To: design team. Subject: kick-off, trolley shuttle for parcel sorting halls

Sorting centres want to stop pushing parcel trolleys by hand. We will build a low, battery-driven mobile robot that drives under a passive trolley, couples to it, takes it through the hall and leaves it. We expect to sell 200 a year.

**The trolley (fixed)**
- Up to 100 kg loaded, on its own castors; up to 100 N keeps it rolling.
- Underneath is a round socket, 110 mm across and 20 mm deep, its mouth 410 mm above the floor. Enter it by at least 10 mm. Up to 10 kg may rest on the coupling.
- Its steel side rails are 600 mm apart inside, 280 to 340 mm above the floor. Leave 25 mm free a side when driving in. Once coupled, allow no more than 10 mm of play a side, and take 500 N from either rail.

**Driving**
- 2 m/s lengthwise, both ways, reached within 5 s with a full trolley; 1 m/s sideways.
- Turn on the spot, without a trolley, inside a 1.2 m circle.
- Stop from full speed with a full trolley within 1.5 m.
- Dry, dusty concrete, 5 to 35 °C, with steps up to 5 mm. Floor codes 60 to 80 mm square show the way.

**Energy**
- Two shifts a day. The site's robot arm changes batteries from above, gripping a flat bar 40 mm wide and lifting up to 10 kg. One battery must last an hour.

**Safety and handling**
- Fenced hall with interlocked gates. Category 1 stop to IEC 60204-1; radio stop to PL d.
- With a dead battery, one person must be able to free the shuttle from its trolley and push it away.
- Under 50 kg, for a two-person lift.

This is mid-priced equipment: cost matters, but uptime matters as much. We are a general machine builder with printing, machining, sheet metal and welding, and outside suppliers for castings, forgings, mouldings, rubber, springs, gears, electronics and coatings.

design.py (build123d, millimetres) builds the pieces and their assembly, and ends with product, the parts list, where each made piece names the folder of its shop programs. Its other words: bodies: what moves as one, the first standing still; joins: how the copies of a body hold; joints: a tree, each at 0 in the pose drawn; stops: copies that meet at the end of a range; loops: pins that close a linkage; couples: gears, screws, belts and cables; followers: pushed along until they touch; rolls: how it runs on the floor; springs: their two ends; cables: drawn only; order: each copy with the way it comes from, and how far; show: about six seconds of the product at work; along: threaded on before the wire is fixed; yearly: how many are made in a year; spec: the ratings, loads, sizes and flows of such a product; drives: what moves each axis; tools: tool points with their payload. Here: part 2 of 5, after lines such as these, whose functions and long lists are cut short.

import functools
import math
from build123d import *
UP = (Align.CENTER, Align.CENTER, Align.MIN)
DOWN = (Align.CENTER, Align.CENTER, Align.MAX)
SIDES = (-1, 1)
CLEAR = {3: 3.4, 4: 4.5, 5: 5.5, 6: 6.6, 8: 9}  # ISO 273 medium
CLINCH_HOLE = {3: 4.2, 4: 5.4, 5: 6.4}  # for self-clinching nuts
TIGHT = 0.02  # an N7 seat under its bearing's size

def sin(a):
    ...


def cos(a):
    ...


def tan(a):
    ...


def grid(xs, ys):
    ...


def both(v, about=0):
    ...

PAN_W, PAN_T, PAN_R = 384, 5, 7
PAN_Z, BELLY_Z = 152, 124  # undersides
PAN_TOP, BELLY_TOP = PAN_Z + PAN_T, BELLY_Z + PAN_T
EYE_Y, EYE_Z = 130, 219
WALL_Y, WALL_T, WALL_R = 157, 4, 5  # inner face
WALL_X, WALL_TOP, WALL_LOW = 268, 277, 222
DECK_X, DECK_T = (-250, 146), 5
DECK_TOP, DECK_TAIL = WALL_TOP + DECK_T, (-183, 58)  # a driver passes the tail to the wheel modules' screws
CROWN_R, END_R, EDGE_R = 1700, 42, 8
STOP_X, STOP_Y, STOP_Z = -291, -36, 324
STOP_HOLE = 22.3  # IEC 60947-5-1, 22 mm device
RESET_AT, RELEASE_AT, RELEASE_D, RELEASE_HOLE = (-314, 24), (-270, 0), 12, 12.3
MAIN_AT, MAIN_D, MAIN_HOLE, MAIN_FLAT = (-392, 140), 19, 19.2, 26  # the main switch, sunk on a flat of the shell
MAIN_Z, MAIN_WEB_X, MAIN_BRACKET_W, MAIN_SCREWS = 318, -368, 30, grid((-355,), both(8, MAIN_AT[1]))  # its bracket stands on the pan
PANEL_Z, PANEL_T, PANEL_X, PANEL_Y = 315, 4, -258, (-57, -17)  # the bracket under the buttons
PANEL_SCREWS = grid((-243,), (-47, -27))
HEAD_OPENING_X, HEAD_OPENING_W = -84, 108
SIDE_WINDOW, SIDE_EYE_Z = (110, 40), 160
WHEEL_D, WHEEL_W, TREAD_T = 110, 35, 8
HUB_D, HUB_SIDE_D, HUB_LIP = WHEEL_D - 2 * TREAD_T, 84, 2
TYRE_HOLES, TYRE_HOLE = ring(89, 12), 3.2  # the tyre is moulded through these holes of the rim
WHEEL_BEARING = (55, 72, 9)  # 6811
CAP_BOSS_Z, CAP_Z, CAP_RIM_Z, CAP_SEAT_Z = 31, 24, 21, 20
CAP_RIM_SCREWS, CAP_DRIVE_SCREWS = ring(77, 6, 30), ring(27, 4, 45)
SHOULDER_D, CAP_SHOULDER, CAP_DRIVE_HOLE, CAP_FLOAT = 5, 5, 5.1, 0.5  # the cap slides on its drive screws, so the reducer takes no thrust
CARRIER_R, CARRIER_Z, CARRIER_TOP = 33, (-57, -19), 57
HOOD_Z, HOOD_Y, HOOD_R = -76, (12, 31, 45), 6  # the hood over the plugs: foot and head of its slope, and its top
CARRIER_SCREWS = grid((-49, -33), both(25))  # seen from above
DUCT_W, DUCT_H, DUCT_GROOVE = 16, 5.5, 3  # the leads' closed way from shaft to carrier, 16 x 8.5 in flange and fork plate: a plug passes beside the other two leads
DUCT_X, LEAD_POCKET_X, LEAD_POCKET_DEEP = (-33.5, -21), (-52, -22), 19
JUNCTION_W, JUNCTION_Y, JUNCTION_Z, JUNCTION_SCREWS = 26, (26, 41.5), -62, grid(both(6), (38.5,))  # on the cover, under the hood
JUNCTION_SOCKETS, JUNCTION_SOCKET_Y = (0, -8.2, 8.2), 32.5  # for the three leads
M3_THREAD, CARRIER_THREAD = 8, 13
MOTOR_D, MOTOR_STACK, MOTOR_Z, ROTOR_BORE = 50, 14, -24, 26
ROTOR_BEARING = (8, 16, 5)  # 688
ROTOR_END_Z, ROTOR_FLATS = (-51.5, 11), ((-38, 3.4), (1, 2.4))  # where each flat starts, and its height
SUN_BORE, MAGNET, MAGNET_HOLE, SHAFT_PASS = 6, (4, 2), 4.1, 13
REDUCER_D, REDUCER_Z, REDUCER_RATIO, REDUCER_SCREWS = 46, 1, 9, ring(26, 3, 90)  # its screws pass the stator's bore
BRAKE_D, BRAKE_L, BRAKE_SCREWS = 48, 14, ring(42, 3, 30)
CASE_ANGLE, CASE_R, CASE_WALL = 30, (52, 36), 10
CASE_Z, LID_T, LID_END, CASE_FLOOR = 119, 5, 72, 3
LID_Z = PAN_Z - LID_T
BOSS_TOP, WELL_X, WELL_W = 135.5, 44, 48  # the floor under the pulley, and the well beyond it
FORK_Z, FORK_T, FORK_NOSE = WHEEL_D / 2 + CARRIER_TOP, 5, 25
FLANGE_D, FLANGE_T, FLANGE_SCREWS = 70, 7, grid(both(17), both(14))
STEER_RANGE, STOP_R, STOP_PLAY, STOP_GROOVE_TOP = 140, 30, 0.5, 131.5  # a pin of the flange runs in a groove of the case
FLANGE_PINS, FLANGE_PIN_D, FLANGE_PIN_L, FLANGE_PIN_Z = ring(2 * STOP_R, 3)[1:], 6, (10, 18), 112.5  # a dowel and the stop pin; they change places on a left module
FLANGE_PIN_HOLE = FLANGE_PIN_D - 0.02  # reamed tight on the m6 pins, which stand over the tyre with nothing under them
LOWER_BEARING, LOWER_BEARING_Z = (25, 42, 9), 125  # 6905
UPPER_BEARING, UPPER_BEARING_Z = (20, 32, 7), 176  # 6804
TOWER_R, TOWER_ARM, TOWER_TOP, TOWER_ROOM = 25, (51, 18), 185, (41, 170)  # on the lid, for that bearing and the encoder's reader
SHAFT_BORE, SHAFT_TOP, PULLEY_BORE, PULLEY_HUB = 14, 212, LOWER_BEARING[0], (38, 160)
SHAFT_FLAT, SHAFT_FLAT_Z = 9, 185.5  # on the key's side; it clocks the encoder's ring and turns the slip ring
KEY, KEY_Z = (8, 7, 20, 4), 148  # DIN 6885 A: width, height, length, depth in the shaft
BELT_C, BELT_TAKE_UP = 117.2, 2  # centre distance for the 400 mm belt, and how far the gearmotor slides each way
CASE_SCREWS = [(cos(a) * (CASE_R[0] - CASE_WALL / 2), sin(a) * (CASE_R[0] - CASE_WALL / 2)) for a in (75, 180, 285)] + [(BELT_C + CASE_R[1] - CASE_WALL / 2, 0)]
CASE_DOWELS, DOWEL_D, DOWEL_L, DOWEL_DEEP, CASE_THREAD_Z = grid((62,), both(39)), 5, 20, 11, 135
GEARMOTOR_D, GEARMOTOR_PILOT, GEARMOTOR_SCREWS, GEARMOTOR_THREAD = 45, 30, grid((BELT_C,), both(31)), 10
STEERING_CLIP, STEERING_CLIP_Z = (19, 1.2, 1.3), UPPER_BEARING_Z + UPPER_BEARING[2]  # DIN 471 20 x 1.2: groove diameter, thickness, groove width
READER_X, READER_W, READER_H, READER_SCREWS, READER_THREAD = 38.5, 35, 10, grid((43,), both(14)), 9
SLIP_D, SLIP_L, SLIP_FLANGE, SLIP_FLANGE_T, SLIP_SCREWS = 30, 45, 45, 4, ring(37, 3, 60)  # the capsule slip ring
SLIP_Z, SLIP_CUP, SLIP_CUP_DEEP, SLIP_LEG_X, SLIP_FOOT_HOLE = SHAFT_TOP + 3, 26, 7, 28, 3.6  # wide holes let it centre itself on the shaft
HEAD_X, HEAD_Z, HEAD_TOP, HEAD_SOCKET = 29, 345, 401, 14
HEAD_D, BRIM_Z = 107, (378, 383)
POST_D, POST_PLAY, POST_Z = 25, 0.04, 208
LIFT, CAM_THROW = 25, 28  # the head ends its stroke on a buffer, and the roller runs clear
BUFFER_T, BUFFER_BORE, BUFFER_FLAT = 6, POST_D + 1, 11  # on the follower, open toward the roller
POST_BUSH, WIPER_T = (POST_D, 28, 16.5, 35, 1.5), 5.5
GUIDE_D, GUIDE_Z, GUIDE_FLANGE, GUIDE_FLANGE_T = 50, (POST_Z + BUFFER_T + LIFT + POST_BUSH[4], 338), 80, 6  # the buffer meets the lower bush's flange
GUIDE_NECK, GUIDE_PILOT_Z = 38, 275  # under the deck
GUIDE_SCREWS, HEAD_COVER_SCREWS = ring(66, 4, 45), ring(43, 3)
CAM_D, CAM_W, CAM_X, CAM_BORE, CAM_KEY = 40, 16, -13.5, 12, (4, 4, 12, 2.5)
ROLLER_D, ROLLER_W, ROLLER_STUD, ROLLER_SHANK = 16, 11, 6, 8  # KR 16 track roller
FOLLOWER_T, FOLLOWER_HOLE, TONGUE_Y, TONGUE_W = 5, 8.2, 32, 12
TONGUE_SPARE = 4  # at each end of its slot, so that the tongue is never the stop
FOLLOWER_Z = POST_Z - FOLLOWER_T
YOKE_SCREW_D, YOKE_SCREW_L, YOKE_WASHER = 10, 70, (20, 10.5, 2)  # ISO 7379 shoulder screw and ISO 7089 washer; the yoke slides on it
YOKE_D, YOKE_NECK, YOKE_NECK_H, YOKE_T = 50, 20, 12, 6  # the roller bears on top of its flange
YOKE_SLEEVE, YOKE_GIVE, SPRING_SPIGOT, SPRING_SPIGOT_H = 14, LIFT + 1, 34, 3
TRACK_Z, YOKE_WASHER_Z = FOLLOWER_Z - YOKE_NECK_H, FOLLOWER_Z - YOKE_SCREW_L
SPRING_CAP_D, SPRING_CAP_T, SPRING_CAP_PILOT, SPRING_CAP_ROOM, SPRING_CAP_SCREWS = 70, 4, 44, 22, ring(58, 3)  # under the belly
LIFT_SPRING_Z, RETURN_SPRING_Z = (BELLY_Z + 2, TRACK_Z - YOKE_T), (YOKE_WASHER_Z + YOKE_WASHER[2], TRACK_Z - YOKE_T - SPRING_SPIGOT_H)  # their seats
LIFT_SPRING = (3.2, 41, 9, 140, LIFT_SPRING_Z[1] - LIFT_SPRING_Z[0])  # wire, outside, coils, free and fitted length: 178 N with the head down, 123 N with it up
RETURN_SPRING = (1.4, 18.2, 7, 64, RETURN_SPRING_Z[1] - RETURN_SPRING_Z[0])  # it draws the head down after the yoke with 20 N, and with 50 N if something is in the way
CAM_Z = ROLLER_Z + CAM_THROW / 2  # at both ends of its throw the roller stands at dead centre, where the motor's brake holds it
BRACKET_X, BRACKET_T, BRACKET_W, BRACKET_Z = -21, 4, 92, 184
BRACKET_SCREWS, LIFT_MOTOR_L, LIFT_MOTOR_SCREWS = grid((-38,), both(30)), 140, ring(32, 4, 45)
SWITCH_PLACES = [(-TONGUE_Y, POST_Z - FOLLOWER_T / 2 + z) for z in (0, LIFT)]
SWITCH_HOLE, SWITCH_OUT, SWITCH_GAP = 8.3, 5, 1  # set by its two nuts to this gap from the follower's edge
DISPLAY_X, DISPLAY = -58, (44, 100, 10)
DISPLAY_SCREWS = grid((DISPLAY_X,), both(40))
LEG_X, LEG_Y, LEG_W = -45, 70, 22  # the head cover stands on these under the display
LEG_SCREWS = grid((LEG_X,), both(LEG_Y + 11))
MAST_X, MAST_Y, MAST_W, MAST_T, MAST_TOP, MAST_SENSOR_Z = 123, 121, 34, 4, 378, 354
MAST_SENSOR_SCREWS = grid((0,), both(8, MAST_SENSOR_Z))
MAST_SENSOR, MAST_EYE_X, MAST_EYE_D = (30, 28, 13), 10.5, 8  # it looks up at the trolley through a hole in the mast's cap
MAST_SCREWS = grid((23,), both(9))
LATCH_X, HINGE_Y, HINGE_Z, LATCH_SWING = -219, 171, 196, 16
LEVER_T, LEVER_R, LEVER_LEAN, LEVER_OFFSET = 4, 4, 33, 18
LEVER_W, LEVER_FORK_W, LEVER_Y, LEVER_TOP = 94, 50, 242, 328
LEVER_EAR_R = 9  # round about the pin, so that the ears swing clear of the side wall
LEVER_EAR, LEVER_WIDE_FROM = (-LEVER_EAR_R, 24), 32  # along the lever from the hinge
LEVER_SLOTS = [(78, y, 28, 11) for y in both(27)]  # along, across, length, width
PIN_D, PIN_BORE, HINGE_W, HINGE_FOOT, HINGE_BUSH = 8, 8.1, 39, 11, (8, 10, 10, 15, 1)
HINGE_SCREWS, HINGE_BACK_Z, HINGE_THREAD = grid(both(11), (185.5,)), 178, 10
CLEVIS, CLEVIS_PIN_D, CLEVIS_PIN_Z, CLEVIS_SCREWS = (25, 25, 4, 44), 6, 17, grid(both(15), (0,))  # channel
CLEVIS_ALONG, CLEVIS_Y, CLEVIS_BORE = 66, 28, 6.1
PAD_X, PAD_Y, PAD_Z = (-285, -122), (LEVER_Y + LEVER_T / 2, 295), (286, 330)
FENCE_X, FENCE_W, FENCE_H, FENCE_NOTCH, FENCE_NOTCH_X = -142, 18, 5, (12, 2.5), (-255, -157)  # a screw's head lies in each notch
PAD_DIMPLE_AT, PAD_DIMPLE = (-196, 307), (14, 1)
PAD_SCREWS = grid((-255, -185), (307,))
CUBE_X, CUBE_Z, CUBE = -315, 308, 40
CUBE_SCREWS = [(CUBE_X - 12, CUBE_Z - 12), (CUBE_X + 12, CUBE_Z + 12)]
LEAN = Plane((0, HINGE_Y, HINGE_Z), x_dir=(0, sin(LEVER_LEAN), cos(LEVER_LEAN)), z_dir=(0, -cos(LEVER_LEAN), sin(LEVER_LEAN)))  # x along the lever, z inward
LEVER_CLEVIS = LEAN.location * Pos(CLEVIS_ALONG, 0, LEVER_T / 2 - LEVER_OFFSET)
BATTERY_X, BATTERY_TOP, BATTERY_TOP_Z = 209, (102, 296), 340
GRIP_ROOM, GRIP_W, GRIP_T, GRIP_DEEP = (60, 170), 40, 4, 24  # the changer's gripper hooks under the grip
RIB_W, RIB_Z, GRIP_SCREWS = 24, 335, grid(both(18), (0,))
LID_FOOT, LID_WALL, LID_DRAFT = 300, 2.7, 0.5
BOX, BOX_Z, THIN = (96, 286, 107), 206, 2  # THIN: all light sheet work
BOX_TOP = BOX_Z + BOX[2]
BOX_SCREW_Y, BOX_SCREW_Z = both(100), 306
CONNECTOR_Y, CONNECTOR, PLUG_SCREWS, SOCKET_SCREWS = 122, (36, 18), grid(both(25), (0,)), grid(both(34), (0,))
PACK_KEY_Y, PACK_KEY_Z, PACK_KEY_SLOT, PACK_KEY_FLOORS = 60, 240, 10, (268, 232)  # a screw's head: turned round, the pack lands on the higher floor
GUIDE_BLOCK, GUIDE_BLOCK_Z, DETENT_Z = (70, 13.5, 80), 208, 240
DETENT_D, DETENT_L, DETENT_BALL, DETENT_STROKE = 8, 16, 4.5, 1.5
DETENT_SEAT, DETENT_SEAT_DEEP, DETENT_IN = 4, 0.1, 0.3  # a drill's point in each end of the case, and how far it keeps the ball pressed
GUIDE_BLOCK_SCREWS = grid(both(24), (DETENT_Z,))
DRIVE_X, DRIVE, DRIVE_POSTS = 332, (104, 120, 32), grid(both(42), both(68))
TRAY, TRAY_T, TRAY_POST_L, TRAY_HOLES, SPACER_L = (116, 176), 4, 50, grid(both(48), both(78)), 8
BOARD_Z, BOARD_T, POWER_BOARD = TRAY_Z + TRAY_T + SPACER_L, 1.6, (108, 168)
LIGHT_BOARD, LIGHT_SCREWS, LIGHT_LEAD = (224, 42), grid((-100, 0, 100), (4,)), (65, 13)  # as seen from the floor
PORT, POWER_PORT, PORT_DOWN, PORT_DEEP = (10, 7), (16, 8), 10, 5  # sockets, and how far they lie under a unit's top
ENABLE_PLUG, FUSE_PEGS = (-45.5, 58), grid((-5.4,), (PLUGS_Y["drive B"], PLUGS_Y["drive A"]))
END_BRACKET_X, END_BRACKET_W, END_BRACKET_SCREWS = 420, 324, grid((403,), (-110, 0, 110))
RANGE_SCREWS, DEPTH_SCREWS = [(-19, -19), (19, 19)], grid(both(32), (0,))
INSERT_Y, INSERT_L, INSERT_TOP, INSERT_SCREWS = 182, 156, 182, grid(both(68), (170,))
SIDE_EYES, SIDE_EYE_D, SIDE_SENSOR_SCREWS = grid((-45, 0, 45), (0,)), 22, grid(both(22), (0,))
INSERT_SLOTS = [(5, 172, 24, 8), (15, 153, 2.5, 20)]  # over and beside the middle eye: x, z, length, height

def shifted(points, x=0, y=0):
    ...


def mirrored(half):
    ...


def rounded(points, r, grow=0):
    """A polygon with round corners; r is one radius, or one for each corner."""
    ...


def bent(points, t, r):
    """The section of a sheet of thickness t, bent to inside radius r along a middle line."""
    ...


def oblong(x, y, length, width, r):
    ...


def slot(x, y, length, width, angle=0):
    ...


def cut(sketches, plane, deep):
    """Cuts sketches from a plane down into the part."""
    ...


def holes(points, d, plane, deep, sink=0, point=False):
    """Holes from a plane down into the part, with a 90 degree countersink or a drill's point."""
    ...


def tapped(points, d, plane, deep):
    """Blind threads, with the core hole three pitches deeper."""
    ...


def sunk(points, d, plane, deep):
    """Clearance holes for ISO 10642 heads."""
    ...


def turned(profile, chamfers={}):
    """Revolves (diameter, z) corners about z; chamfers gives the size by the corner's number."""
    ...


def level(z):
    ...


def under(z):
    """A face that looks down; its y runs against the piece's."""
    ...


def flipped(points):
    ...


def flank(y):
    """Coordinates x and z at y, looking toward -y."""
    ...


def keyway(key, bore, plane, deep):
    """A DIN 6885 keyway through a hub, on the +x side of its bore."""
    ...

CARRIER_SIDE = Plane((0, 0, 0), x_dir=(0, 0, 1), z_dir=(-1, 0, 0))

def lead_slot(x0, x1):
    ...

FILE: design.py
def make_tyre():
    r, side, rim = WHEEL_D / 2, WHEEL_W / 2, WHEEL_W / 2 - HUB_LIP
    half = [(r - 0.6, side), (HUB_SIDE_D / 2, side), (HUB_SIDE_D / 2, rim), (HUB_D / 2, rim)]
    with BuildPart() as tyre:
        revolve(Plane.XZ * rounded([(r, 0), *half, *flipped(half[::-1])], [0, 5] + [0] * 6 + [5]), Axis.Z)
        with Locations(TYRE_HOLES):
            Cylinder(TYRE_HOLE / 2, 2 * rim)  # studs that tie both lips together through the rim
    return tyre.part


def make_hub_cap():
    side, pilot, floor = WHEEL_W / 2, WHEEL_BEARING[1] - 0.06, CAP_SEAT_Z + CAP_FLOAT
    outside = [(0, CAP_BOSS_Z), (12, CAP_BOSS_Z), (16, CAP_Z), (56, CAP_Z), (68, CAP_RIM_Z), (HUB_SIDE_D + 2, CAP_RIM_Z), (HUB_SIDE_D + 2, side + 0.5), (HUB_SIDE_D - 1, side)]
    with BuildPart() as cap:
        turned(outside + [(pilot, side), (pilot, side - 2), (pilot - 5, side - 2), (pilot - 9, side + 1), (58, floor), (0, floor)], {5: 0.5, 9: 0.4})
        sunk(CAP_RIM_SCREWS, 3, level(CAP_RIM_Z), CAP_RIM_Z - side)
        holes(CAP_DRIVE_SCREWS, CAP_DRIVE_HOLE, level(CAP_Z), CAP_Z - floor)
    return cap.part


# ---------------------------------------------------------------- steering


def teardrop(inset=0):
    big, small = (r - inset for r in CASE_R)
    lean = math.degrees(math.asin((big - small) / BELT_C))
    a, b = (big * sin(lean), big * cos(lean)), (BELT_C + small * sin(lean), small * cos(lean))
    with BuildSketch() as outline:
        with BuildLine():
            Line(a, b)
            ThreePointArc(b, (BELT_C + small, 0), (b[0], -b[1]))
            Line((b[0], -b[1]), (a[0], -a[1]))
            ThreePointArc((a[0], -a[1]), (-big, 0), a)
        make_face()
    return outline.sketch


def lid_outline(gap=0):
    with BuildSketch() as outline:
        add(teardrop())
        with Locations((LID_END + gap, 0)):
            Rectangle(2 * BELT_C, 2 * BELT_C, align=(Align.MIN, Align.CENTER), mode=Mode.SUBTRACT)
    return outline.sketch


def tower_outline(grow=0):
    """Round the upper bearing, with an arm under the encoder's reader."""
    (x, y), r = TOWER_ARM, TOWER_R
    half = [(-r, r), (r / 2, r), (x, y)]
    return rounded((half + flipped(half[::-1]))[::-1], [r - 0.5, 30, 4, 4, 30, r - 0.5], grow)


def case_well():
    end = BELT_C + WELL_W / 2
    return slot((WELL_X + end) / 2, 0, end - WELL_X, WELL_W)


def stop_groove():
    """Its two ends stop the fork."""
    half = STEER_RANGE - math.degrees(STOP_PLAY / STOP_R)
    with BuildSketch() as groove:
        SlotArc(CenterArc((0, 0), STOP_R, -half, 2 * half, mode=Mode.PRIVATE), FLANGE_PIN_D + 2 * STOP_PLAY)
    return groove.sketch


LID_GAP, LABYRINTH_Z = 0.5, LOWER_BEARING_Z - 0.5


def make_steering_case():
    """The gearmotor stands on its raised end, so the belt is laid and tightened with the lid off."""
    top, rim = level(PAN_Z), level(LID_Z)
    with BuildPart() as case:
        extrude(top * teardrop(), PAN_Z - CASE_Z, dir=(0, 0, -1))
        chamfer(case.edges().group_by(Axis.Z)[0], 1)
        cut([lid_outline(LID_GAP)], top, LID_T)
        cut([teardrop(CASE_WALL)], top, PAN_Z - BOSS_TOP)
        cut([case_well()], top, PAN_Z - CASE_Z - CASE_FLOOR)
        holes([(0, 0)], FLANGE_D + 1, under(CASE_Z), LABYRINTH_Z - CASE_Z)  # labyrinth round the shaft's flange
        holes([(0, 0)], LOWER_BEARING[1] - TIGHT, under(LABYRINTH_Z), LOWER_BEARING_Z + LOWER_BEARING[2] - LABYRINTH_Z, sink=LOWER_BEARING[1] + 0.8)
        holes([(0, 0)], LOWER_BEARING[1] - 4, top, PAN_Z - CASE_Z)
        cut([stop_groove()], under(LABYRINTH_Z), STOP_GROOVE_TOP - LABYRINTH_Z)
        tapped(CASE_SCREWS, 5, top, PAN_Z - CASE_THREAD_Z)
        tapped(GEARMOTOR_SCREWS, 4, top, GEARMOTOR_THREAD)
        holes(CASE_DOWELS, DOWEL_D, rim, DOWEL_DEEP)
        holes(CASE_DOWELS, DOWEL_D - 0.2, rim, DOWEL_DEEP + 2, point=True)
    return case.part


LID_DOWEL_HOLE, LID_PASS, LID_SEAT_Z = DOWEL_D + 0.1, UPPER_BEARING[1] - 3.5, UPPER_BEARING_Z - 0.2  # the upper bearing floats


def make_steering_lid():
    plate, top = level(PAN_Z), level(TOWER_TOP)
    with BuildPart() as lid:
        extrude(plate * lid_outline(), LID_T, dir=(0, 0, -1))
        extrude(plate * tower_outline(), TOWER_TOP - PAN_Z, dir=(0, 0, 1))
        holes([(0, 0)], UPPER_BEARING[1], top, TOWER_TOP - LID_SEAT_Z, sink=UPPER_BEARING[1] + 0.8)  # H7
        holes([(0, 0)], LID_PASS, top, TOWER_TOP - LID_Z)
        holes([(0, 0)], TOWER_ROOM[0], under(LID_Z), TOWER_ROOM[1] - LID_Z)  # for the pulley's hub
        holes(CASE_SCREWS[:-1], CLEAR[5], plate, LID_T)
        holes(CASE_DOWELS, LID_DOWEL_HOLE, plate, LID_T)
        tapped(READER_SCREWS, 3, top, READER_THREAD)
    return lid.part


SHAFT_FOOT, SHAFT_MOUTH = FORK_Z + FORK_T, 8  # the bore opens as a cone, round which the leads bend


def key_face(d):
    """It touches a shaft on its +x side; its own x runs up the shaft."""
    return Plane((d / 2, 0, 0), x_dir=(0, 0, 1), z_dir=(1, 0, 0))


def key_seat(key, z):
    return slot(z, 0, key[2], key[0])


def duct():
    """Its upper part lies in the flange, its lower in the fork plate."""
    return lead_slot(DUCT_X[0], DUCT_W / 2)


def make_steering_shaft():
    low, flange = LOWER_BEARING_Z, SHAFT_FOOT + FLANGE_T
    steps = [(FLANGE_D, SHAFT_FOOT, flange), (30, flange, low), (LOWER_BEARING[0], low, low + LOWER_BEARING[2]),
             (PULLEY_BORE - 0.03, low + LOWER_BEARING[2] + 1, UPPER_BEARING_Z), (UPPER_BEARING[0], UPPER_BEARING_Z, SHAFT_TOP)]
    with BuildPart() as shaft:
        turned([(SHAFT_BORE, SHAFT_FOOT), *[(d, z) for d, a, b in steps for z in (a, b)], (SHAFT_BORE, SHAFT_TOP)], {0: SHAFT_MOUTH, 1: 0.3, 2: 0.4, 8: 0.7, 10: 0.5, 11: 0.8})
        with BuildSketch(level(STEERING_CLIP_Z)):
            Circle(UPPER_BEARING[0])
            Circle(STEERING_CLIP[0] / 2, mode=Mode.SUBTRACT)
        extrude(amount=STEERING_CLIP[2], mode=Mode.SUBTRACT)
        cut([key_seat(KEY, KEY_Z)], key_face(PULLEY_BORE), KEY[3])
        with Locations((SHAFT_FLAT, 0, SHAFT_FLAT_Z)):
            Box(UPPER_BEARING[0], UPPER_BEARING[0], SHAFT_TOP - SHAFT_FLAT_Z, align=(Align.MIN, Align.CENTER, Align.MIN), mode=Mode.SUBTRACT)
        cut([duct()], under(SHAFT_FOOT), DUCT_H)
        holes(FLANGE_SCREWS, 5, level(flange), FLANGE_T)
        holes(FLANGE_PINS, FLANGE_PIN_HOLE, level(flange), FLANGE_T)
    return shaft.part


FORK_DOWEL_HOLE = FLANGE_PIN_D + 0.1


def make_fork_plate():
    back, top = CARRIER_Z[0], level(FORK_T)
    with BuildPart() as plate:
        extrude(oblong((back + FORK_NOSE) / 2, 0, FORK_NOSE - back, 2 * CARRIER_R, 4), FORK_T, dir=(0, 0, 1))
        cut([oblong(sum(DUCT_X) / 2, 0, DUCT_X[1] - DUCT_X[0], DUCT_W, 2)], top, FORK_T)  # between flange and carrier, beside the tyre
        cut([duct()], top, DUCT_GROOVE)
        holes(FLANGE_PINS, FORK_DOWEL_HOLE, top, FORK_T)
        sunk(CARRIER_SCREWS, 5, top, FORK_T)
        sunk(FLANGE_SCREWS, 5, under(0), FORK_T)
    return plate.part


READER_TOP = TOWER_TOP + READER_H


def make_slip_ring_bracket():
    """It stands on the encoder's reader, and holds the slip ring over the shaft's end."""
    foot, z, top = READER_TOP + THIN / 2, SLIP_Z - THIN / 2, level(SLIP_Z)
    with BuildPart() as bracket:
        extrude(Plane.XZ * bent([(TOWER_ARM[0] - 1, foot), (SLIP_LEG_X, foot), (SLIP_LEG_X, z), (0, z)], THIN, THIN), READER_W / 2, both=True)
        with Locations(top):
            Cylinder(SLIP_FLANGE / 2 + 1, THIN, align=DOWN)
        holes([(0, 0)], SLIP_CUP + 1, top, THIN)
        holes(SLIP_SCREWS, CLEAR[3], top, THIN)
        holes(READER_SCREWS, SLIP_FOOT_HOLE, level(READER_TOP + THIN), THIN)
    return bracket.part


# ---------------------------------------------------------------- coupling head
# The lift spring raises the head, and the cam only holds the yoke down against it. If the head meets something on its way up, the roller
# runs on alone, and a buffer catches the head when it comes free; if something lies under it on its way down, the yoke slides on alone.


def make_head():
    cone = [(POST_D + 0.1, HEAD_Z), (72, HEAD_Z), (88, HEAD_Z + 21), (92, HEAD_Z + 22), (98, HEAD_Z + 32)]
    brim = [(HEAD_D, BRIM_Z[0]), (HEAD_D, BRIM_Z[1]), (103, HEAD_Z + 39), (103, HEAD_Z + 52), (56, HEAD_Z + 53), (56, HEAD_TOP)]
    with BuildPart() as head:
        turned(cone + brim + [(0, HEAD_TOP), (0, HEAD_Z + HEAD_SOCKET), (POST_D + 0.1, HEAD_Z + HEAD_SOCKET)], {0: 0.8, 8: 1.5, 10: 2})
        sunk([(0, 0)], 8, level(HEAD_TOP), HEAD_TOP - HEAD_Z)
    return head.part


POST_L, POST_THREAD = HEAD_Z + HEAD_SOCKET - POST_Z, 16


def make_post():
    with BuildPart() as post:
        turned([(0, 0), (POST_D - POST_PLAY, 0), (POST_D - POST_PLAY, POST_L), (0, POST_L)], {1: 0.8, 2: 0.8})
        for face in (under(0), level(POST_L)):
            tapped([(0, 0)], 8, face, POST_THREAD)
    return post.part


BUSH_SEAT_Z = GUIDE_Z[1] - WIPER_T - POST_BUSH[4]


def make_post_guide():
    (low, top), flange = GUIDE_Z, DECK_TOP + GUIDE_FLANGE_T
    outside = [(GUIDE_NECK, low), (GUIDE_NECK, GUIDE_PILOT_Z), (GUIDE_D, GUIDE_PILOT_Z), (GUIDE_D, DECK_TOP), (GUIDE_FLANGE, DECK_TOP), (GUIDE_FLANGE, flange), (GUIDE_D, flange), (GUIDE_D, top)]
    inside = [(POST_BUSH[3] + 0.2, top), (POST_BUSH[3] + 0.2, BUSH_SEAT_Z), (POST_BUSH[1], BUSH_SEAT_Z), (POST_BUSH[1], low)]  # H7
    with BuildPart() as guide:
        turned(outside + inside, {0: 0.8, 2: 0.8, 5: 0.5, 7: 0.5, 8: 0.5, 10: 0.5, 11: 0.5})
        holes(GUIDE_SCREWS, CLEAR[5], level(flange), GUIDE_FLANGE_T)
        tapped(HEAD_COVER_SCREWS, 3, level(top), M3_THREAD)
    return guide.part


CAM_HOLE, CAM_RIM = CAM_BORE + 0.02, Plane((CAM_D / 2, 0, CAM_W / 2), z_dir=(1, 0, 0))


def make_cam():
    """A keyed disc that carries the roller; its set screw bears on the key."""
    face = level(CAM_W)
    with BuildPart() as cam:
        turned([(0, 0), (CAM_D, 0), (CAM_D, CAM_W), (0, CAM_W)], {1: 0.5, 2: 0.5})
        holes([(0, 0)], CAM_HOLE, face, CAM_W, sink=CAM_BORE + 1)
        keyway(CAM_KEY, CAM_BORE, face, CAM_W)
        holes([(-CAM_THROW / 2, 0)], ROLLER_STUD, face, CAM_W)
        holes([(0, 0)], 5, CAM_RIM, CAM_D / 2)
    return cam.part


def make_follower():
    """Its tongue keeps the post from turning, and its other arm meets the end switches; the roller passes between the two."""
    edge, tip, notch = BRACKET_X + BRACKET_T + SWITCH_OUT + SWITCH_GAP, BRACKET_X - 6, HEAD_X - POST_D / 2
    near, far = both(TONGUE_W / 2, TONGUE_Y)
    with BuildPart() as follower:
        corners = [(edge, -far), (notch + 10, -far), (HEAD_X + 18, -16), (HEAD_X + 18, 16), (notch + 10, far), (tip, far), (tip, near), (notch, near), (notch, -near), (edge, -near)]
        extrude(rounded(corners, [2, 8, 8, 8, 8, 2, 2, 3, 3, 2]), FOLLOWER_T, dir=(0, 0, 1))
        holes([(HEAD_X, 0)], FOLLOWER_HOLE, level(FOLLOWER_T), FOLLOWER_T)
    return follower.part


def make_head_buffer():
    """The head's upper stop: a horseshoe of rubber sheet, 70 Shore A, round the post."""
    with BuildPart() as buffer:
        with BuildSketch() as horseshoe:
            Circle(POST_BUSH[3] / 2)
            Circle(BUFFER_BORE / 2, mode=Mode.SUBTRACT)
            split(bisect_by=Plane.YZ.offset(-BUFFER_FLAT))
            fillet(horseshoe.vertices().group_by(Axis.X)[0], 1)
        extrude(amount=BUFFER_T)
    return buffer.part


def make_lift_bracket():
    x, z = BRACKET_X + BRACKET_T / 2, WALL_TOP - BRACKET_T / 2
    face = Plane.YZ.offset(BRACKET_X + BRACKET_T)
    with BuildPart() as bracket:
        extrude(Plane.XZ * bent([(x, BRACKET_Z), (x, z), (BRACKET_X - 32, z)], BRACKET_T, BRACKET_T), BRACKET_W / 2, both=True)
        holes([(0, CAM_Z)], 25.2, face, BRACKET_T)
        holes(shifted(LIFT_MOTOR_SCREWS, y=CAM_Z), CLEAR[4], face, BRACKET_T)
        holes(SWITCH_PLACES, SWITCH_HOLE, face, BRACKET_T)
        cut([oblong(TONGUE_Y, POST_Z + (LIFT - FOLLOWER_T) / 2, TONGUE_W + 0.6, LIFT + FOLLOWER_T + 2 * TONGUE_SPARE, 0)], face, BRACKET_T)
        holes(BRACKET_SCREWS, 4, level(WALL_TOP), BRACKET_T)
    return bracket.part


YOKE_Z = YOKE_WASHER_Z + YOKE_WASHER[2] + YOKE_GIVE  # its lower end


def make_yoke():
    """Its neck pushes the follower up, its flange is the roller's track, and both springs seat under it."""
    steps = [(YOKE_SLEEVE, YOKE_Z, RETURN_SPRING_Z[1]), (SPRING_SPIGOT, RETURN_SPRING_Z[1], LIFT_SPRING_Z[1]), (YOKE_D, LIFT_SPRING_Z[1], TRACK_Z), (YOKE_NECK, TRACK_Z, FOLLOWER_Z)]
    with BuildPart() as yoke:
        turned([(YOKE_SCREW_D, YOKE_Z), *[(d, z) for d, a, b in steps for z in (a, b)], (YOKE_SCREW_D, FOLLOWER_Z)], dict.fromkeys((0, 1, 3, 5, 6, 8, 9), 0.5))  # bore H7
    return yoke.part


SPRING_CAP_Z, SPRING_CAP_FLOOR, SPRING_CAP_TOP = BELLY_Z - SPRING_CAP_T, BELLY_Z - 1, LIFT_SPRING_Z[0] + 2 * SPRING_SPIGOT_H


def make_spring_cap():
    """The lift spring's lower seat; it shuts the hole in the belly through which the spring goes in."""
    steps = [(SPRING_CAP_D, SPRING_CAP_Z, BELLY_Z), (SPRING_CAP_PILOT, BELLY_Z, LIFT_SPRING_Z[0]), (SPRING_SPIGOT, LIFT_SPRING_Z[0], SPRING_CAP_TOP)]
    with BuildPart() as cap:
        turned([(0, SPRING_CAP_Z), *[(d, z) for d, a, b in steps for z in (a, b)], (0, SPRING_CAP_TOP)], {1: 0.8, 4: 0.5, 6: 1})
        holes([(0, 0)], SPRING_CAP_ROOM, level(SPRING_CAP_TOP), SPRING_CAP_TOP - SPRING_CAP_FLOOR)  # for the shoulder screw's head
        holes(SPRING_CAP_SCREWS, CLEAR[4], level(BELLY_Z), SPRING_CAP_T)
    return cap.part


def coil(wire, outer, coils, free, fitted):
    """A compression spring, drawn as a tube of its fitted length."""
    with BuildPart() as spring:
        Cylinder(outer / 2, fitted, align=UP)
        Cylinder(outer / 2 - wire, fitted, align=UP, mode=Mode.SUBTRACT)
    return spring.part


def make_lift_spring():
    return coil(*LIFT_SPRING)


def make_return_spring():
    return coil(*RETURN_SPRING)


def make_head_cover():
    top, z, foot = level(GUIDE_Z[1] + THIN), GUIDE_Z[1] + THIN / 2, DECK_TOP + THIN / 2
    with BuildPart() as cover:
        extrude(top * oblong(0, 0, -2 * HEAD_OPENING_X + 14, HEAD_OPENING_W + 16, 10), THIN, dir=(0, 0, -1))
        extrude(Plane.YZ.offset(LEG_X) * bent(mirrored([(-LEG_Y - 18, foot), (-LEG_Y, foot), (-LEG_Y, z)]), THIN, THIN), LEG_W / 2, both=True)
        holes(LEG_SCREWS, CLEAR[4], level(DECK_TOP + THIN), THIN)
        holes([(HEAD_X, 0)], POST_D + 2, top, THIN)
        holes(shifted(HEAD_COVER_SCREWS, HEAD_X) + DISPLAY_SCREWS, CLEAR[3], top, THIN)
        holes([(DISPLAY_X, 0)], 14, top, THIN)
    return cover.part


def make_mast():
    foot, cap = DECK_TOP + MAST_T / 2, MAST_TOP - MAST_T / 2
    with BuildPart() as mast:
        extrude(Plane.XZ * bent([(33, foot), (0, foot), (0, cap), (17, cap)], MAST_T, MAST_T), MAST_W / 2, both=True)
        holes(MAST_SCREWS, CLEAR[4], level(DECK_TOP + MAST_T), MAST_T)
        holes(MAST_SENSOR_SCREWS, CLEAR[3], Plane.YZ.offset(MAST_T / 2), MAST_T)
        holes([(MAST_EYE_X, 0)], MAST_EYE_D, level(MAST_TOP), MAST_T)
    return mast.part


# ---------------------------------------------------------------- side latches

LEVER_KNEE = (LEVER_Y - HINGE_Y - LEVER_OFFSET * cos(LEVER_LEAN)) / sin(LEVER_LEAN)
LEVER_CABLE_AT = (CUBE_X - LATCH_X, CUBE_Z)


@functools.cache
def make_lever_far():
    web = lambda along: tuple(LEAN.from_local_coords((along, 0, -LEVER_OFFSET)))[1:]
    ear, face = (LEVER_FORK_W - LEVER_T) / 2, flank(LEVER_Y - LEVER_T / 2)
    first, last = CUBE_X - CUBE / 2 - 1 - LATCH_X, FENCE_X - 8 - LATCH_X
    with BuildPart() as lever:
        extrude(Plane.YZ * bent([web(LEVER_WIDE_FROM), web(LEVER_KNEE), (LEVER_Y, LEVER_TOP)], LEVER_T, LEVER_R), LEVER_W / 2, both=True)
        extrude(face * oblong((first + last) / 2, (PAD_Z[0] + LEVER_TOP) / 2, last - first, LEVER_TOP - PAD_Z[0], 4), LEVER_T, dir=(0, 1, 0))
        across = Plane(LEAN.from_local_coords((LEVER_EAR[0], 0, 0)), x_dir=LEAN.y_dir, z_dir=LEAN.x_dir)
        extrude(across * bent([(-ear, LEVER_EAR_R), (-ear, -LEVER_OFFSET), (ear, -LEVER_OFFSET), (ear, LEVER_EAR_R)], LEVER_T, LEVER_R), LEVER_EAR[1] - LEVER_EAR[0], dir=LEAN.x_dir)
        fillet([e for e in lever.edges().filter_by(Axis.X) if abs(LEAN.to_local_coords(e.center()).Z - LEVER_EAR_R) < 0.01], LEVER_EAR_R)
        neck = oblong((LEVER_EAR[1] + LEVER_WIDE_FROM) / 2, 0, LEVER_WIDE_FROM - LEVER_EAR[1], LEVER_FORK_W - 2 * (LEVER_T + LEVER_R), 0)
        extrude(LEAN.offset(-LEVER_OFFSET) * neck, LEVER_T / 2, both=True)
        holes([(HINGE_Y, HINGE_Z)], PIN_BORE, Plane.YZ.offset(LEVER_FORK_W / 2), LEVER_FORK_W)
        holes(CLEVIS_SCREWS, 4, Plane(LEVER_CLEVIS), LEVER_T)
        cut([slot(*size) for size in LEVER_SLOTS], LEAN.offset(LEVER_T / 2 - LEVER_OFFSET), LEVER_T)
        holes(shifted(PAD_SCREWS, -LATCH_X), CLEAR[6], face, LEVER_T)
        holes(shifted(CUBE_SCREWS, -LATCH_X), CLEAR[4], face, LEVER_T)
        holes([LEVER_CABLE_AT], 12, face, LEVER_T)
    return lever.part


@functools.cache
def make_lever_near():
    with BuildPart() as lever:
        add(mirror(make_lever_far(), Plane.XZ, mode=Mode.PRIVATE))
    return lever.part


PAD_THREAD, FENCE_THREAD, FENCE_SCREWS = 18, 12, grid(FENCE_NOTCH_X, (PAD_Y[0] + FENCE_W / 2,))


@functools.cache
def make_latch_block_far():
    (x0, x1), (y0, y1), (z0, z1) = PAD_X, PAD_Y, PAD_Z
    with BuildPart() as block:
        plan = rounded([(x0, y0), (x1, y0), (x1, y1 - 6), (x1 - 10, y1), (x0 + 10, y1), (x0, y1 - 6)], [2, 2, 4, 12, 12, 4])
        extrude(level(z0) * plan, z1 - z0, dir=(0, 0, 1))
        tapped(FENCE_SCREWS, 4, level(z1), FENCE_THREAD)
        holes(flipped([PAD_DIMPLE_AT]), PAD_DIMPLE[0], Plane((0, y1, 0), x_dir=(1, 0, 0), z_dir=(0, 1, 0)), PAD_DIMPLE[1])
        tapped(PAD_SCREWS, 6, flank(y0), PAD_THREAD)
    return block.part


@functools.cache
def make_latch_block_near():
    with BuildPart() as block:
        add(mirror(make_latch_block_far(), Plane.XZ, mode=Mode.PRIVATE))
    return block.part


def make_latch_fence():
    """A wear strip on the block's top; its own y runs from its middle line."""
    (width, deep), top = FENCE_NOTCH, level(FENCE_H)
    with BuildPart() as fence:
        extrude(oblong((PAD_X[0] + FENCE_X) / 2, 0, FENCE_X - PAD_X[0], FENCE_W, 0), FENCE_H, dir=(0, 0, 1))
        cut([oblong(x, 0, width, FENCE_W, 0) for x in FENCE_NOTCH_X], top, deep)
        holes(grid(FENCE_NOTCH_X, (0,)), CLEAR[4], top, FENCE_H)
    return fence.part


HINGE_HOLE = 6  # wide, so that the block slides up to the welded wall

def make_hinge_block():
    back, boss, foot = WALL_Y + WALL_T, 9, PAN_TOP + HINGE_FOOT
    side = [(back, PAN_TOP + 5), (back + 5, PAN_TOP), (PAN_W / 2, PAN_TOP), (PAN_W / 2, foot), (HINGE_Y + 5, foot), (HINGE_Y + 5, HINGE_Z - 13), (HINGE_Y + boss, HINGE_Z - 6), (HINGE_Y + boss, HINGE_Z + boss), (back, HINGE_Z + boss)]
    with BuildPart() as block:
        extrude(Plane.YZ * rounded(side, [0, 0, 0, 1, 5.2, 6, 6, 8.5, 8.5]), HINGE_W / 2, both=True)
        holes([(HINGE_Y, HINGE_Z)], HINGE_BUSH[1], Plane.YZ.offset(HINGE_W / 2), HINGE_W)  # H7
        holes(HINGE_SCREWS, HINGE_HOLE, level(foot), HINGE_FOOT)
        tapped([(0, HINGE_BACK_Z)], 5, flank(back), HINGE_THREAD)
    return block.part


PIN_GROOVE = (6, 0.7, 0.75)  # DIN 6799 6: groove diameter, thickness, groove width
PIN_GROOVE_Z = LEVER_FORK_W + 1


def make_clevis():
    width, height, wall, length = CLEVIS
    with BuildPart() as clevis:
        Box(length, width, height, align=UP)
        with Locations((0, 0, wall)):
            Box(length, width - 2 * wall, height, align=UP, mode=Mode.SUBTRACT)
        holes([(0, CLEVIS_PIN_Z)], CLEVIS_BORE, flank(-width / 2), width)
        holes(CLEVIS_SCREWS, CLEAR[4], level(wall), wall)
    return clevis.part


# ---------------------------------------------------------------- battery


CASE_ENDS = [Plane((0, j * BOX[1] / 2, DETENT_Z), z_dir=(0, j, 0)) for j in SIDES]


def make_battery_case():
    """Its four corners are TIG-welded shut from rim to floor; the beads are left out."""
    width, length, _ = BOX
    x, y, z, corner = (width - THIN) / 2, (length - THIN) / 2, BOX_Z + THIN / 2, 2 * THIN
    with BuildPart() as case:
        extrude(Plane.XZ * bent(mirrored([(-x, BOX_TOP), (-x, z)]), THIN, THIN), length / 2 - corner - 1, both=True)
        extrude(Plane.YZ * bent(mirrored([(-y, BOX_TOP), (-y, z)]), THIN, THIN), width / 2 - corner - 1, both=True)
        with Locations(*[(u, 0, BOX_Z + corner + 2) for u in both(x)]):
            Box(THIN, length, BOX_TOP - BOX_Z - corner - 2, align=UP)
        with Locations(*[(0, v, BOX_Z + corner + 2) for v in both(y)]):
            Box(width - 2 * THIN - 0.4, THIN, BOX_TOP - BOX_Z - corner - 2, align=UP)  # the short sides butt on the long ones
        holes([(PACK_KEY_Y, PACK_KEY_Z)], CLINCH_HOLE[4], Plane.YZ.offset(width / 2), THIN)
        holes(grid(BOX_SCREW_Y, (BOX_SCREW_Z,)), CLINCH_HOLE[3], Plane.YZ.offset(width / 2), width)
        for end in CASE_ENDS:
            holes([(0, 0)], DETENT_SEAT, end, DETENT_SEAT_DEEP, point=True)
        cut([oblong(0, CONNECTOR_Y, CONNECTOR[0] + 3, CONNECTOR[1] + 3, 2)], level(BOX_Z + THIN), THIN)
        holes(shifted(PLUG_SCREWS, y=CONNECTOR_Y), CLEAR[3], level(BOX_Z + THIN), THIN)
    return case.part


def battery_top_form(t):
    """The solid body that lies t under the lid's outer skin."""
    grip_z, high = BATTERY_TOP_Z - GRIP_DEEP - t, BATTERY_TOP_Z - LID_FOOT
    rib = mirrored([(-RIB_W / 2 + t, RIB_Z - t), (-RIB_W / 2 + t - (RIB_Z - grip_z) * tan(2), grip_z - t - 1)])
    with BuildPart() as form:
        with BuildSketch(Plane.YZ):
            with Locations((0, BATTERY_TOP_Z - CROWN_R)):
                Circle(CROWN_R - t)
            with Locations((0, LID_FOOT)):
                Rectangle(BATTERY_TOP[1] - 2 * t, 2 * high, align=(Align.CENTER, Align.MIN), mode=Mode.INTERSECT)
        extrude(amount=BATTERY_TOP[0] / 2 - t, both=True)
        draft(form.faces().filter_by(Axis.X) + form.faces().filter_by(Axis.Y).filter_by(GeomType.PLANE), level(LID_FOOT), LID_DRAFT)
        fillet([e for e in form.edges().filter_by(GeomType.LINE) if abs((e % 0).Z) > 0.9], 4 - t)
        fillet(form.faces().sort_by(Axis.Z)[-1].edges(), LID_WALL + 0.5 - t)
        recess = extrude(level(grip_z) * oblong(0, 0, GRIP_ROOM[0] + 2 * t, GRIP_ROOM[1] + 2 * t, 14 + t), high, dir=(0, 0, 1), taper=-2, mode=Mode.PRIVATE)
        recess = recess.fillet(1 + t, recess.faces().sort_by(Axis.Z)[0].edges())
        add(recess - extrude(Plane.YZ * rounded(rib[::-1], [LID_WALL + 0.5 - t, 0, 0, LID_WALL + 0.5 - t]), GRIP_ROOM[0], both=True, mode=Mode.PRIVATE), mode=Mode.SUBTRACT)
    return form.part


LID_SIDES = [Plane((i * (BATTERY_TOP[0] / 2 - (BOX_SCREW_Z - LID_FOOT) * tan(LID_DRAFT)), 0, BOX_SCREW_Z), x_dir=(0, 1, 0), z_dir=(i, 0, 0)) for i in SIDES]


def make_battery_top():
    with BuildPart() as top:
        add(battery_top_form(0))
        add(battery_top_form(LID_WALL), mode=Mode.SUBTRACT)
        holes(GRIP_SCREWS, CLEAR[3], level(RIB_Z), LID_WALL)
        for side in LID_SIDES:
            sunk(grid(BOX_SCREW_Y, (0,)), 3, side.offset(0.1), LID_WALL + 1)
    return top.part


def make_battery_grip():
    with BuildPart() as grip:
        extrude(level(RIB_Z) * oblong(0, 0, GRIP_ROOM[0], GRIP_W, 2), GRIP_T, dir=(0, 0, 1))
        holes(GRIP_SCREWS, 3, level(RIB_Z + GRIP_T), GRIP_T)
    return grip.part


GUIDE_SECTION = shifted([(0, 0), (0, GUIDE_BLOCK[2]), (8 - GUIDE_BLOCK[1], GUIDE_BLOCK[2]), (-GUIDE_BLOCK[1], GUIDE_BLOCK[2] - 30), (-GUIDE_BLOCK[1], 0)], y=GUIDE_BLOCK_Z)


def make_battery_guide():
    length, thick, _ = GUIDE_BLOCK
    face = flank(-thick)
    with BuildPart() as guide:
        extrude(Plane.YZ * rounded(GUIDE_SECTION, 0), length / 2, both=True)
        holes(GUIDE_BLOCK_SCREWS, 5, face, thick)
        holes([(0, DETENT_Z)], DETENT_D, face, thick)
    return guide.part


# ---------------------------------------------------------------- brackets and boards


def make_stop_bracket():
    (near, far), foot, z, top = PANEL_Y, WALL_TOP - PANEL_T / 2, PANEL_Z - PANEL_T / 2, level(PANEL_Z)
    neck, end, edge, ear = PANEL_X - 3 * PANEL_T, RESET_AT[0] - 20, RESET_AT[1] + 20, RELEASE_AT[0] + 11
    with BuildPart() as bracket:
        extrude(flank(near) * bent([(DECK_X[0] + 13, foot), (PANEL_X, foot), (PANEL_X, z), (neck, z)], PANEL_T, PANEL_T), far - near, dir=(0, 1, 0))
        extrude(top * rounded([(neck, far + PANEL_T), (ear, far + PANEL_T), (ear, 14), (RESET_AT[0] + 20, edge), (end, edge), (end, near), (neck, near)], [0, 2, 6, 6, 6, 6, 0]), PANEL_T, dir=(0, 0, -1))
        holes([(STOP_X, STOP_Y), RESET_AT], STOP_HOLE, top, PANEL_T)
        holes([RELEASE_AT], RELEASE_HOLE, top, PANEL_T)
        holes(PANEL_SCREWS, 4, level(WALL_TOP), PANEL_T)
    return bracket.part


def make_switch_bracket():
    """It holds the main switch under its hole in the shell."""
    (x, y), foot, z, top = MAIN_AT, PAN_TOP + PANEL_T / 2, MAIN_Z - PANEL_T / 2, level(MAIN_Z)
    with BuildPart() as bracket:
        extrude(flank(y) * bent([(MAIN_SCREWS[0][0] + 7, foot), (MAIN_WEB_X, foot), (MAIN_WEB_X, z), (x, z)], PANEL_T, PANEL_T), MAIN_BRACKET_W / 2, both=True)
        with Locations((x, y, MAIN_Z)):
            Cylinder(MAIN_BRACKET_W / 2, PANEL_T, align=DOWN)
        holes([MAIN_AT], MAIN_HOLE, top, PANEL_T)
        holes(MAIN_SCREWS, CLEAR[4], level(PAN_TOP + PANEL_T), PANEL_T)
    return bracket.part


def make_tray():
    top = level(TRAY_T)
    with BuildPart() as tray:
        extrude(oblong(0, 0, *TRAY, 6), TRAY_T, dir=(0, 0, 1))
        cut([oblong(0, 0, 64, 104, 14)], top, TRAY_T)
        holes(DRIVE_POSTS, CLEAR[4], top, TRAY_T)
        holes(TRAY_HOLES, 3, top, TRAY_T)
    return tray.part


def make_end_bracket():
    x, z = END_BRACKET_X - THIN / 2, PAN_TOP + THIN / 2
    face = Plane.YZ.offset(END_BRACKET_X)
    with BuildPart() as bracket:
        extrude(Plane.XZ * bent([(x, EYE_Z + 30), (x, z), (END_BRACKET_X - 26, z)], THIN, THIN), END_BRACKET_W / 2, both=True)
        holes(END_BRACKET_SCREWS, CLEAR[4], level(PAN_TOP + THIN), THIN)
        holes([p for y in both(EYE_Y) for p in shifted(RANGE_SCREWS, y, EYE_Z)] + shifted(DEPTH_SCREWS, y=EYE_Z), CLEAR[3], face, THIN)
        holes(grid((-EYE_Y, 0, EYE_Y), (EYE_Z,)), 16, face, THIN)
    return bracket.part


def make_window_insert():
    y, z = INSERT_Y - THIN / 2, BELLY_TOP + THIN / 2
    face = flank(INSERT_Y - THIN)
    with BuildPart() as insert:
        extrude(Plane.YZ * bent([(y, INSERT_TOP), (y, z), (WALL_Y + WALL_T + 4, z)], THIN, THIN), INSERT_L / 2, both=True)
        holes(INSERT_SCREWS, CLEAR[4], level(BELLY_TOP + THIN), THIN)
        holes(shifted(SIDE_EYES, y=SIDE_EYE_Z), SIDE_EYE_D + 0.4, face, THIN)
        holes(shifted(SIDE_SENSOR_SCREWS, y=SIDE_EYE_Z), CLEAR[3], face, THIN)
        cut([oblong(*size, 1) for size in INSERT_SLOTS], face, THIN)
    return insert.part


def bare_board(size, screws, pegs=()):
    with BuildPart() as board:
        extrude(oblong(0, 0, *size, 2), BOARD_T, dir=(0, 0, 1))
        holes(screws, 3.2, level(BOARD_T), BOARD_T)
        if pegs:
            holes(pegs, 2.4, level(BOARD_T), BOARD_T)
    return board.part


def make_power_board():
    return bare_board(POWER_BOARD, TRAY_HOLES, FUSE_PEGS)


def make_light_board():
    return bare_board(LIGHT_BOARD, LIGHT_SCREWS)


# ---------------------------------------------------------------- bought parts

HEADS = {  # head diameter, height and key, by thread
    "ISO4762": {3: (5.5, 3, 2.5), 4: (7, 4, 3), 5: (8.5, 5, 4), 6: (10, 6, 5)},
    "ISO7380": {3: (5.7, 1.65, 2), 4: (7.6, 2.2, 2.5), 5: (9.5, 2.75, 3)},
    "ISO10642": {3: (6.72, 1.86, 2), 4: (8.96, 2.48, 2.5), 5: (11.2, 3.1, 3), 8: (17.92, 4.96, 5)},
    "ISO4026": {4: (4, 2, 2), 5: (5, 2, 2.5)},
}


@functools.cache
def make_screw(standard, d, length):
    across, high, key = HEADS[standard][d]
    head = {
        "ISO4762": [(d, 0), (across, 0), (across, 0.9 * high), (across - 0.2 * high, high), (0, high)],
        "ISO7380": [(d, 0), (across, 0), (across, 0.2 * high), (0.8 * across, 0.7 * high), (0.45 * across, high), (0, high)],
        "ISO10642": [(d, -high), (across, 0), (0, 0)],
        "ISO4026": [(d, 0), (0, 0)],
    }[standard]
    with BuildPart() as screw:
        turned([(0, -length), (0.78 * d, -length), (d, 0.11 * d - length), *head])
        with BuildSketch(level(head[-1][1])):
            RegularPolygon(key / 2, 6, major_radius=False)
        extrude(amount=-0.55 * high, mode=Mode.SUBTRACT)
    return screw.part


def make_shoulder_screw(length):
    """Its shoulder stands on z = 0."""
    with BuildPart() as screw:
        turned([(0, -5), (4, -5), (4, 0), (SHOULDER_D - 0.02, 0), (SHOULDER_D - 0.02, length), (9, length), (9, length + 2), (0, length + 2)], {1: 0.4, 6: 0.4})
        with BuildSketch(level(length + 2)):
            RegularPolygon(1.25, 6, major_radius=False)
        extrude(amount=-2, mode=Mode.SUBTRACT)
    return screw.part


def revolved(profile, chamfers={}):
    with BuildPart() as part:
        turned(profile, chamfers)
    return part.part


def tube(outer, inner, length, z=0, edge=0):
    return revolved([(inner, z), (outer, z), (outer, z + length), (inner, z + length)], dict.fromkeys(range(4) if inner else (1, 2), edge) if edge else {})


def bearing_rings(bore, outer, width):
    shoulder, race, row = bore + 0.32 * (outer - bore), bore + 0.22 * (outer - bore), width / 3
    balls = tube(shoulder + 0.2, race + 0.04, row - 0.04, row + 0.02)  # drawn as a bead on the outer ring
    return tube(shoulder, bore, width, edge=0.3) - tube(outer, race, row, row), tube(outer, shoulder + 0.2, width, edge=0.3) + balls


def bush(bore, outer, length, flange, t):
    return revolved([(bore + 0.02, t), (flange, t), (flange, 0), (outer, 0), (outer, t - length), (bore + 0.02, t - length)], {4: 0.5})


def clinch_nut(d, across, high):
    return revolved([(d, -0.9), (CLINCH_HOLE[d], -0.9), (CLINCH_HOLE[d], 0), (across, 0), (across, high), (d, high)])


def grooved_pin(d, groove_z, groove_d, groove_w):
    end = groove_z + groove_w + 2
    groove = [(d, groove_z), (groove_d, groove_z), (groove_d, groove_z + groove_w), (d, groove_z + groove_w)]
    return revolved([(0, -2.5), (d + 4, -2.5), (d + 4, 0), (d, 0), *groove, (d, end), (0, end)], {1: 0.5, 8: 0.6})


def circlip(groove, t, back, lug, gap):
    with BuildPart() as clip:
        with BuildSketch():
            with Locations((0, 0.2 * back)):
                Circle(groove / 2 + 0.8 * back)
            with Locations((0, -0.3 * groove)):
                Rectangle(gap + 2 * lug, groove, align=(Align.CENTER, Align.MAX))
            Circle(groove / 2 + lug, mode=Mode.INTERSECT)
            Circle(groove / 2, mode=Mode.SUBTRACT)
            Rectangle(gap, 2 * groove, align=(Align.CENTER, Align.MAX), mode=Mode.SUBTRACT)
        extrude(amount=t)
    return clip.part


def e_clip(groove, outer):
    with BuildPart() as clip:
        add(tube(outer, groove, 0.7))
        Box(outer, 0.85 * groove, 2, align=(Align.MIN, Align.CENTER, Align.CENTER), mode=Mode.SUBTRACT)
    return clip.part


def hexagon(across, height, bore=0, stud=0):
    """A nut, or with a stud a male-female standoff."""
    with BuildPart() as part:
        with BuildSketch():
            RegularPolygon(across / 2, 6, major_radius=False)
        extrude(amount=height)
        holes([(0, 0)], bore, level(height), min(height - 1, 8) if stud else height)
        if stud:
            Cylinder(bore / 2, stud, align=DOWN)
    return part.part


def d_bore(d, flat, plane, deep):
    with BuildSketch() as bore:
        Circle(d / 2)
        with Locations((0, flat)):
            Rectangle(d, d, align=(Align.CENTER, Align.MIN), mode=Mode.SUBTRACT)
    cut([bore.sketch], plane, deep)


def slotted(body, d, count, deep, wide):
    """A motor ring with its slots or magnet gaps."""
    with BuildPart() as part:
        add(body)
        with PolarLocations(d / 2, count):
            Box(2 * deep, wide, 3 * MOTOR_STACK, mode=Mode.SUBTRACT)
    return part.part


def make_stator():
    with BuildPart() as stator:
        add(slotted(tube(MOTOR_D, 35, MOTOR_STACK), 35, 18, 1.2, 1.2))
        add([tube(MOTOR_D - 3.2, 37.6, 4.6, z, 0.6) for z in (-4, MOTOR_STACK - 0.6)])  # end windings
    return stator.part


def make_reducer_housing():
    with BuildPart() as housing:
        turned([(12.4, REDUCER_Z), (REDUCER_D, REDUCER_Z), (REDUCER_D, CAP_SEAT_Z - 1.5), (36.4, CAP_SEAT_Z - 1.5), (36.4, 11.8), (12.4, 11.8)], {1: 0.5, 2: 0.5})
        holes(flipped(REDUCER_SCREWS), 3, under(REDUCER_Z), 6)
    return housing.part


def make_reducer_sun():
    with BuildPart() as sun:
        add(tube(12, 0, 10, REDUCER_Z + 0.5))
        d_bore(SUN_BORE + 0.02, ROTOR_FLATS[1][1] + 0.03, level(12), 12)
    return sun.part


def make_reducer_output():
    with BuildPart() as output:
        add(tube(36, 0, CAP_SEAT_Z - 12, 12))
        holes(CAP_DRIVE_SCREWS, 4, level(CAP_SEAT_Z), 7.5)
    return output.part


def make_brake_body():
    with BuildPart() as body:
        turned([(15, 0), (BRAKE_D, 0), (BRAKE_D, -BRAKE_L), (15, -BRAKE_L), (15, -5.1), (35, -5.1), (35, -1.9), (15, -1.9)], {2: 0.5})
        holes(BRAKE_SCREWS, 3.2, level(0), BRAKE_L)
    return body.part


def make_brake_disc():
    with BuildPart() as disc:
        turned([(0, -2), (34, -2), (34, -5), (14, -5), (14, -10), (0, -10)])
        d_bore(ROTOR_BEARING[0] + 0.03, ROTOR_FLATS[0][1] + 0.03, level(0), 12)
    return disc.part


def make_junction():
    """Three keyed sockets for the slip ring's plugs; its short tails go to stator, brake and encoder."""
    low, top = JUNCTION_Y
    outline = rounded(mirrored([(JUNCTION_W / 2, low), (JUNCTION_W / 2, top)]), [1, 6, 6, 1])
    with BuildPart() as junction:
        extrude(level(HOOD_Z) * outline, JUNCTION_Z - HOOD_Z, dir=(0, 0, 1))
        extrude(CARRIER_SIDE * rounded([(HOOD_Z, low), (HOOD_Z + 8, low), (HOOD_Z, low + 8)], 0), JUNCTION_W, both=True, mode=Mode.SUBTRACT)
        for x in JUNCTION_SOCKETS:
            cut([keyed(0)], Plane((x, JUNCTION_SOCKET_Y, JUNCTION_Z), x_dir=(0, 1, 0), z_dir=(0, 0, 1)), PORT_DEEP)
        holes(flipped(JUNCTION_SCREWS), 3, under(HOOD_Z), 6)
    return junction.part


def on_flat(z):
    """A plane across the steering shaft; its y points to the flat."""
    return Plane((0, 0, z), x_dir=(0, -1, 0), z_dir=(0, 0, 1))


def make_slip_ring_stator():
    flange, top = SLIP_Z + SLIP_FLANGE_T, SLIP_Z + SLIP_L
    with BuildPart() as stator:
        turned([(16.2, SLIP_Z), (SLIP_FLANGE, SLIP_Z), (SLIP_FLANGE, flange), (SLIP_D, flange), (SLIP_D, top), (0, top), (0, top - 4.8), (16.2, top - 4.8)], {2: 0.5, 4: 1})
        holes(SLIP_SCREWS, 3, level(flange), SLIP_FLANGE_T)
    return stator.part
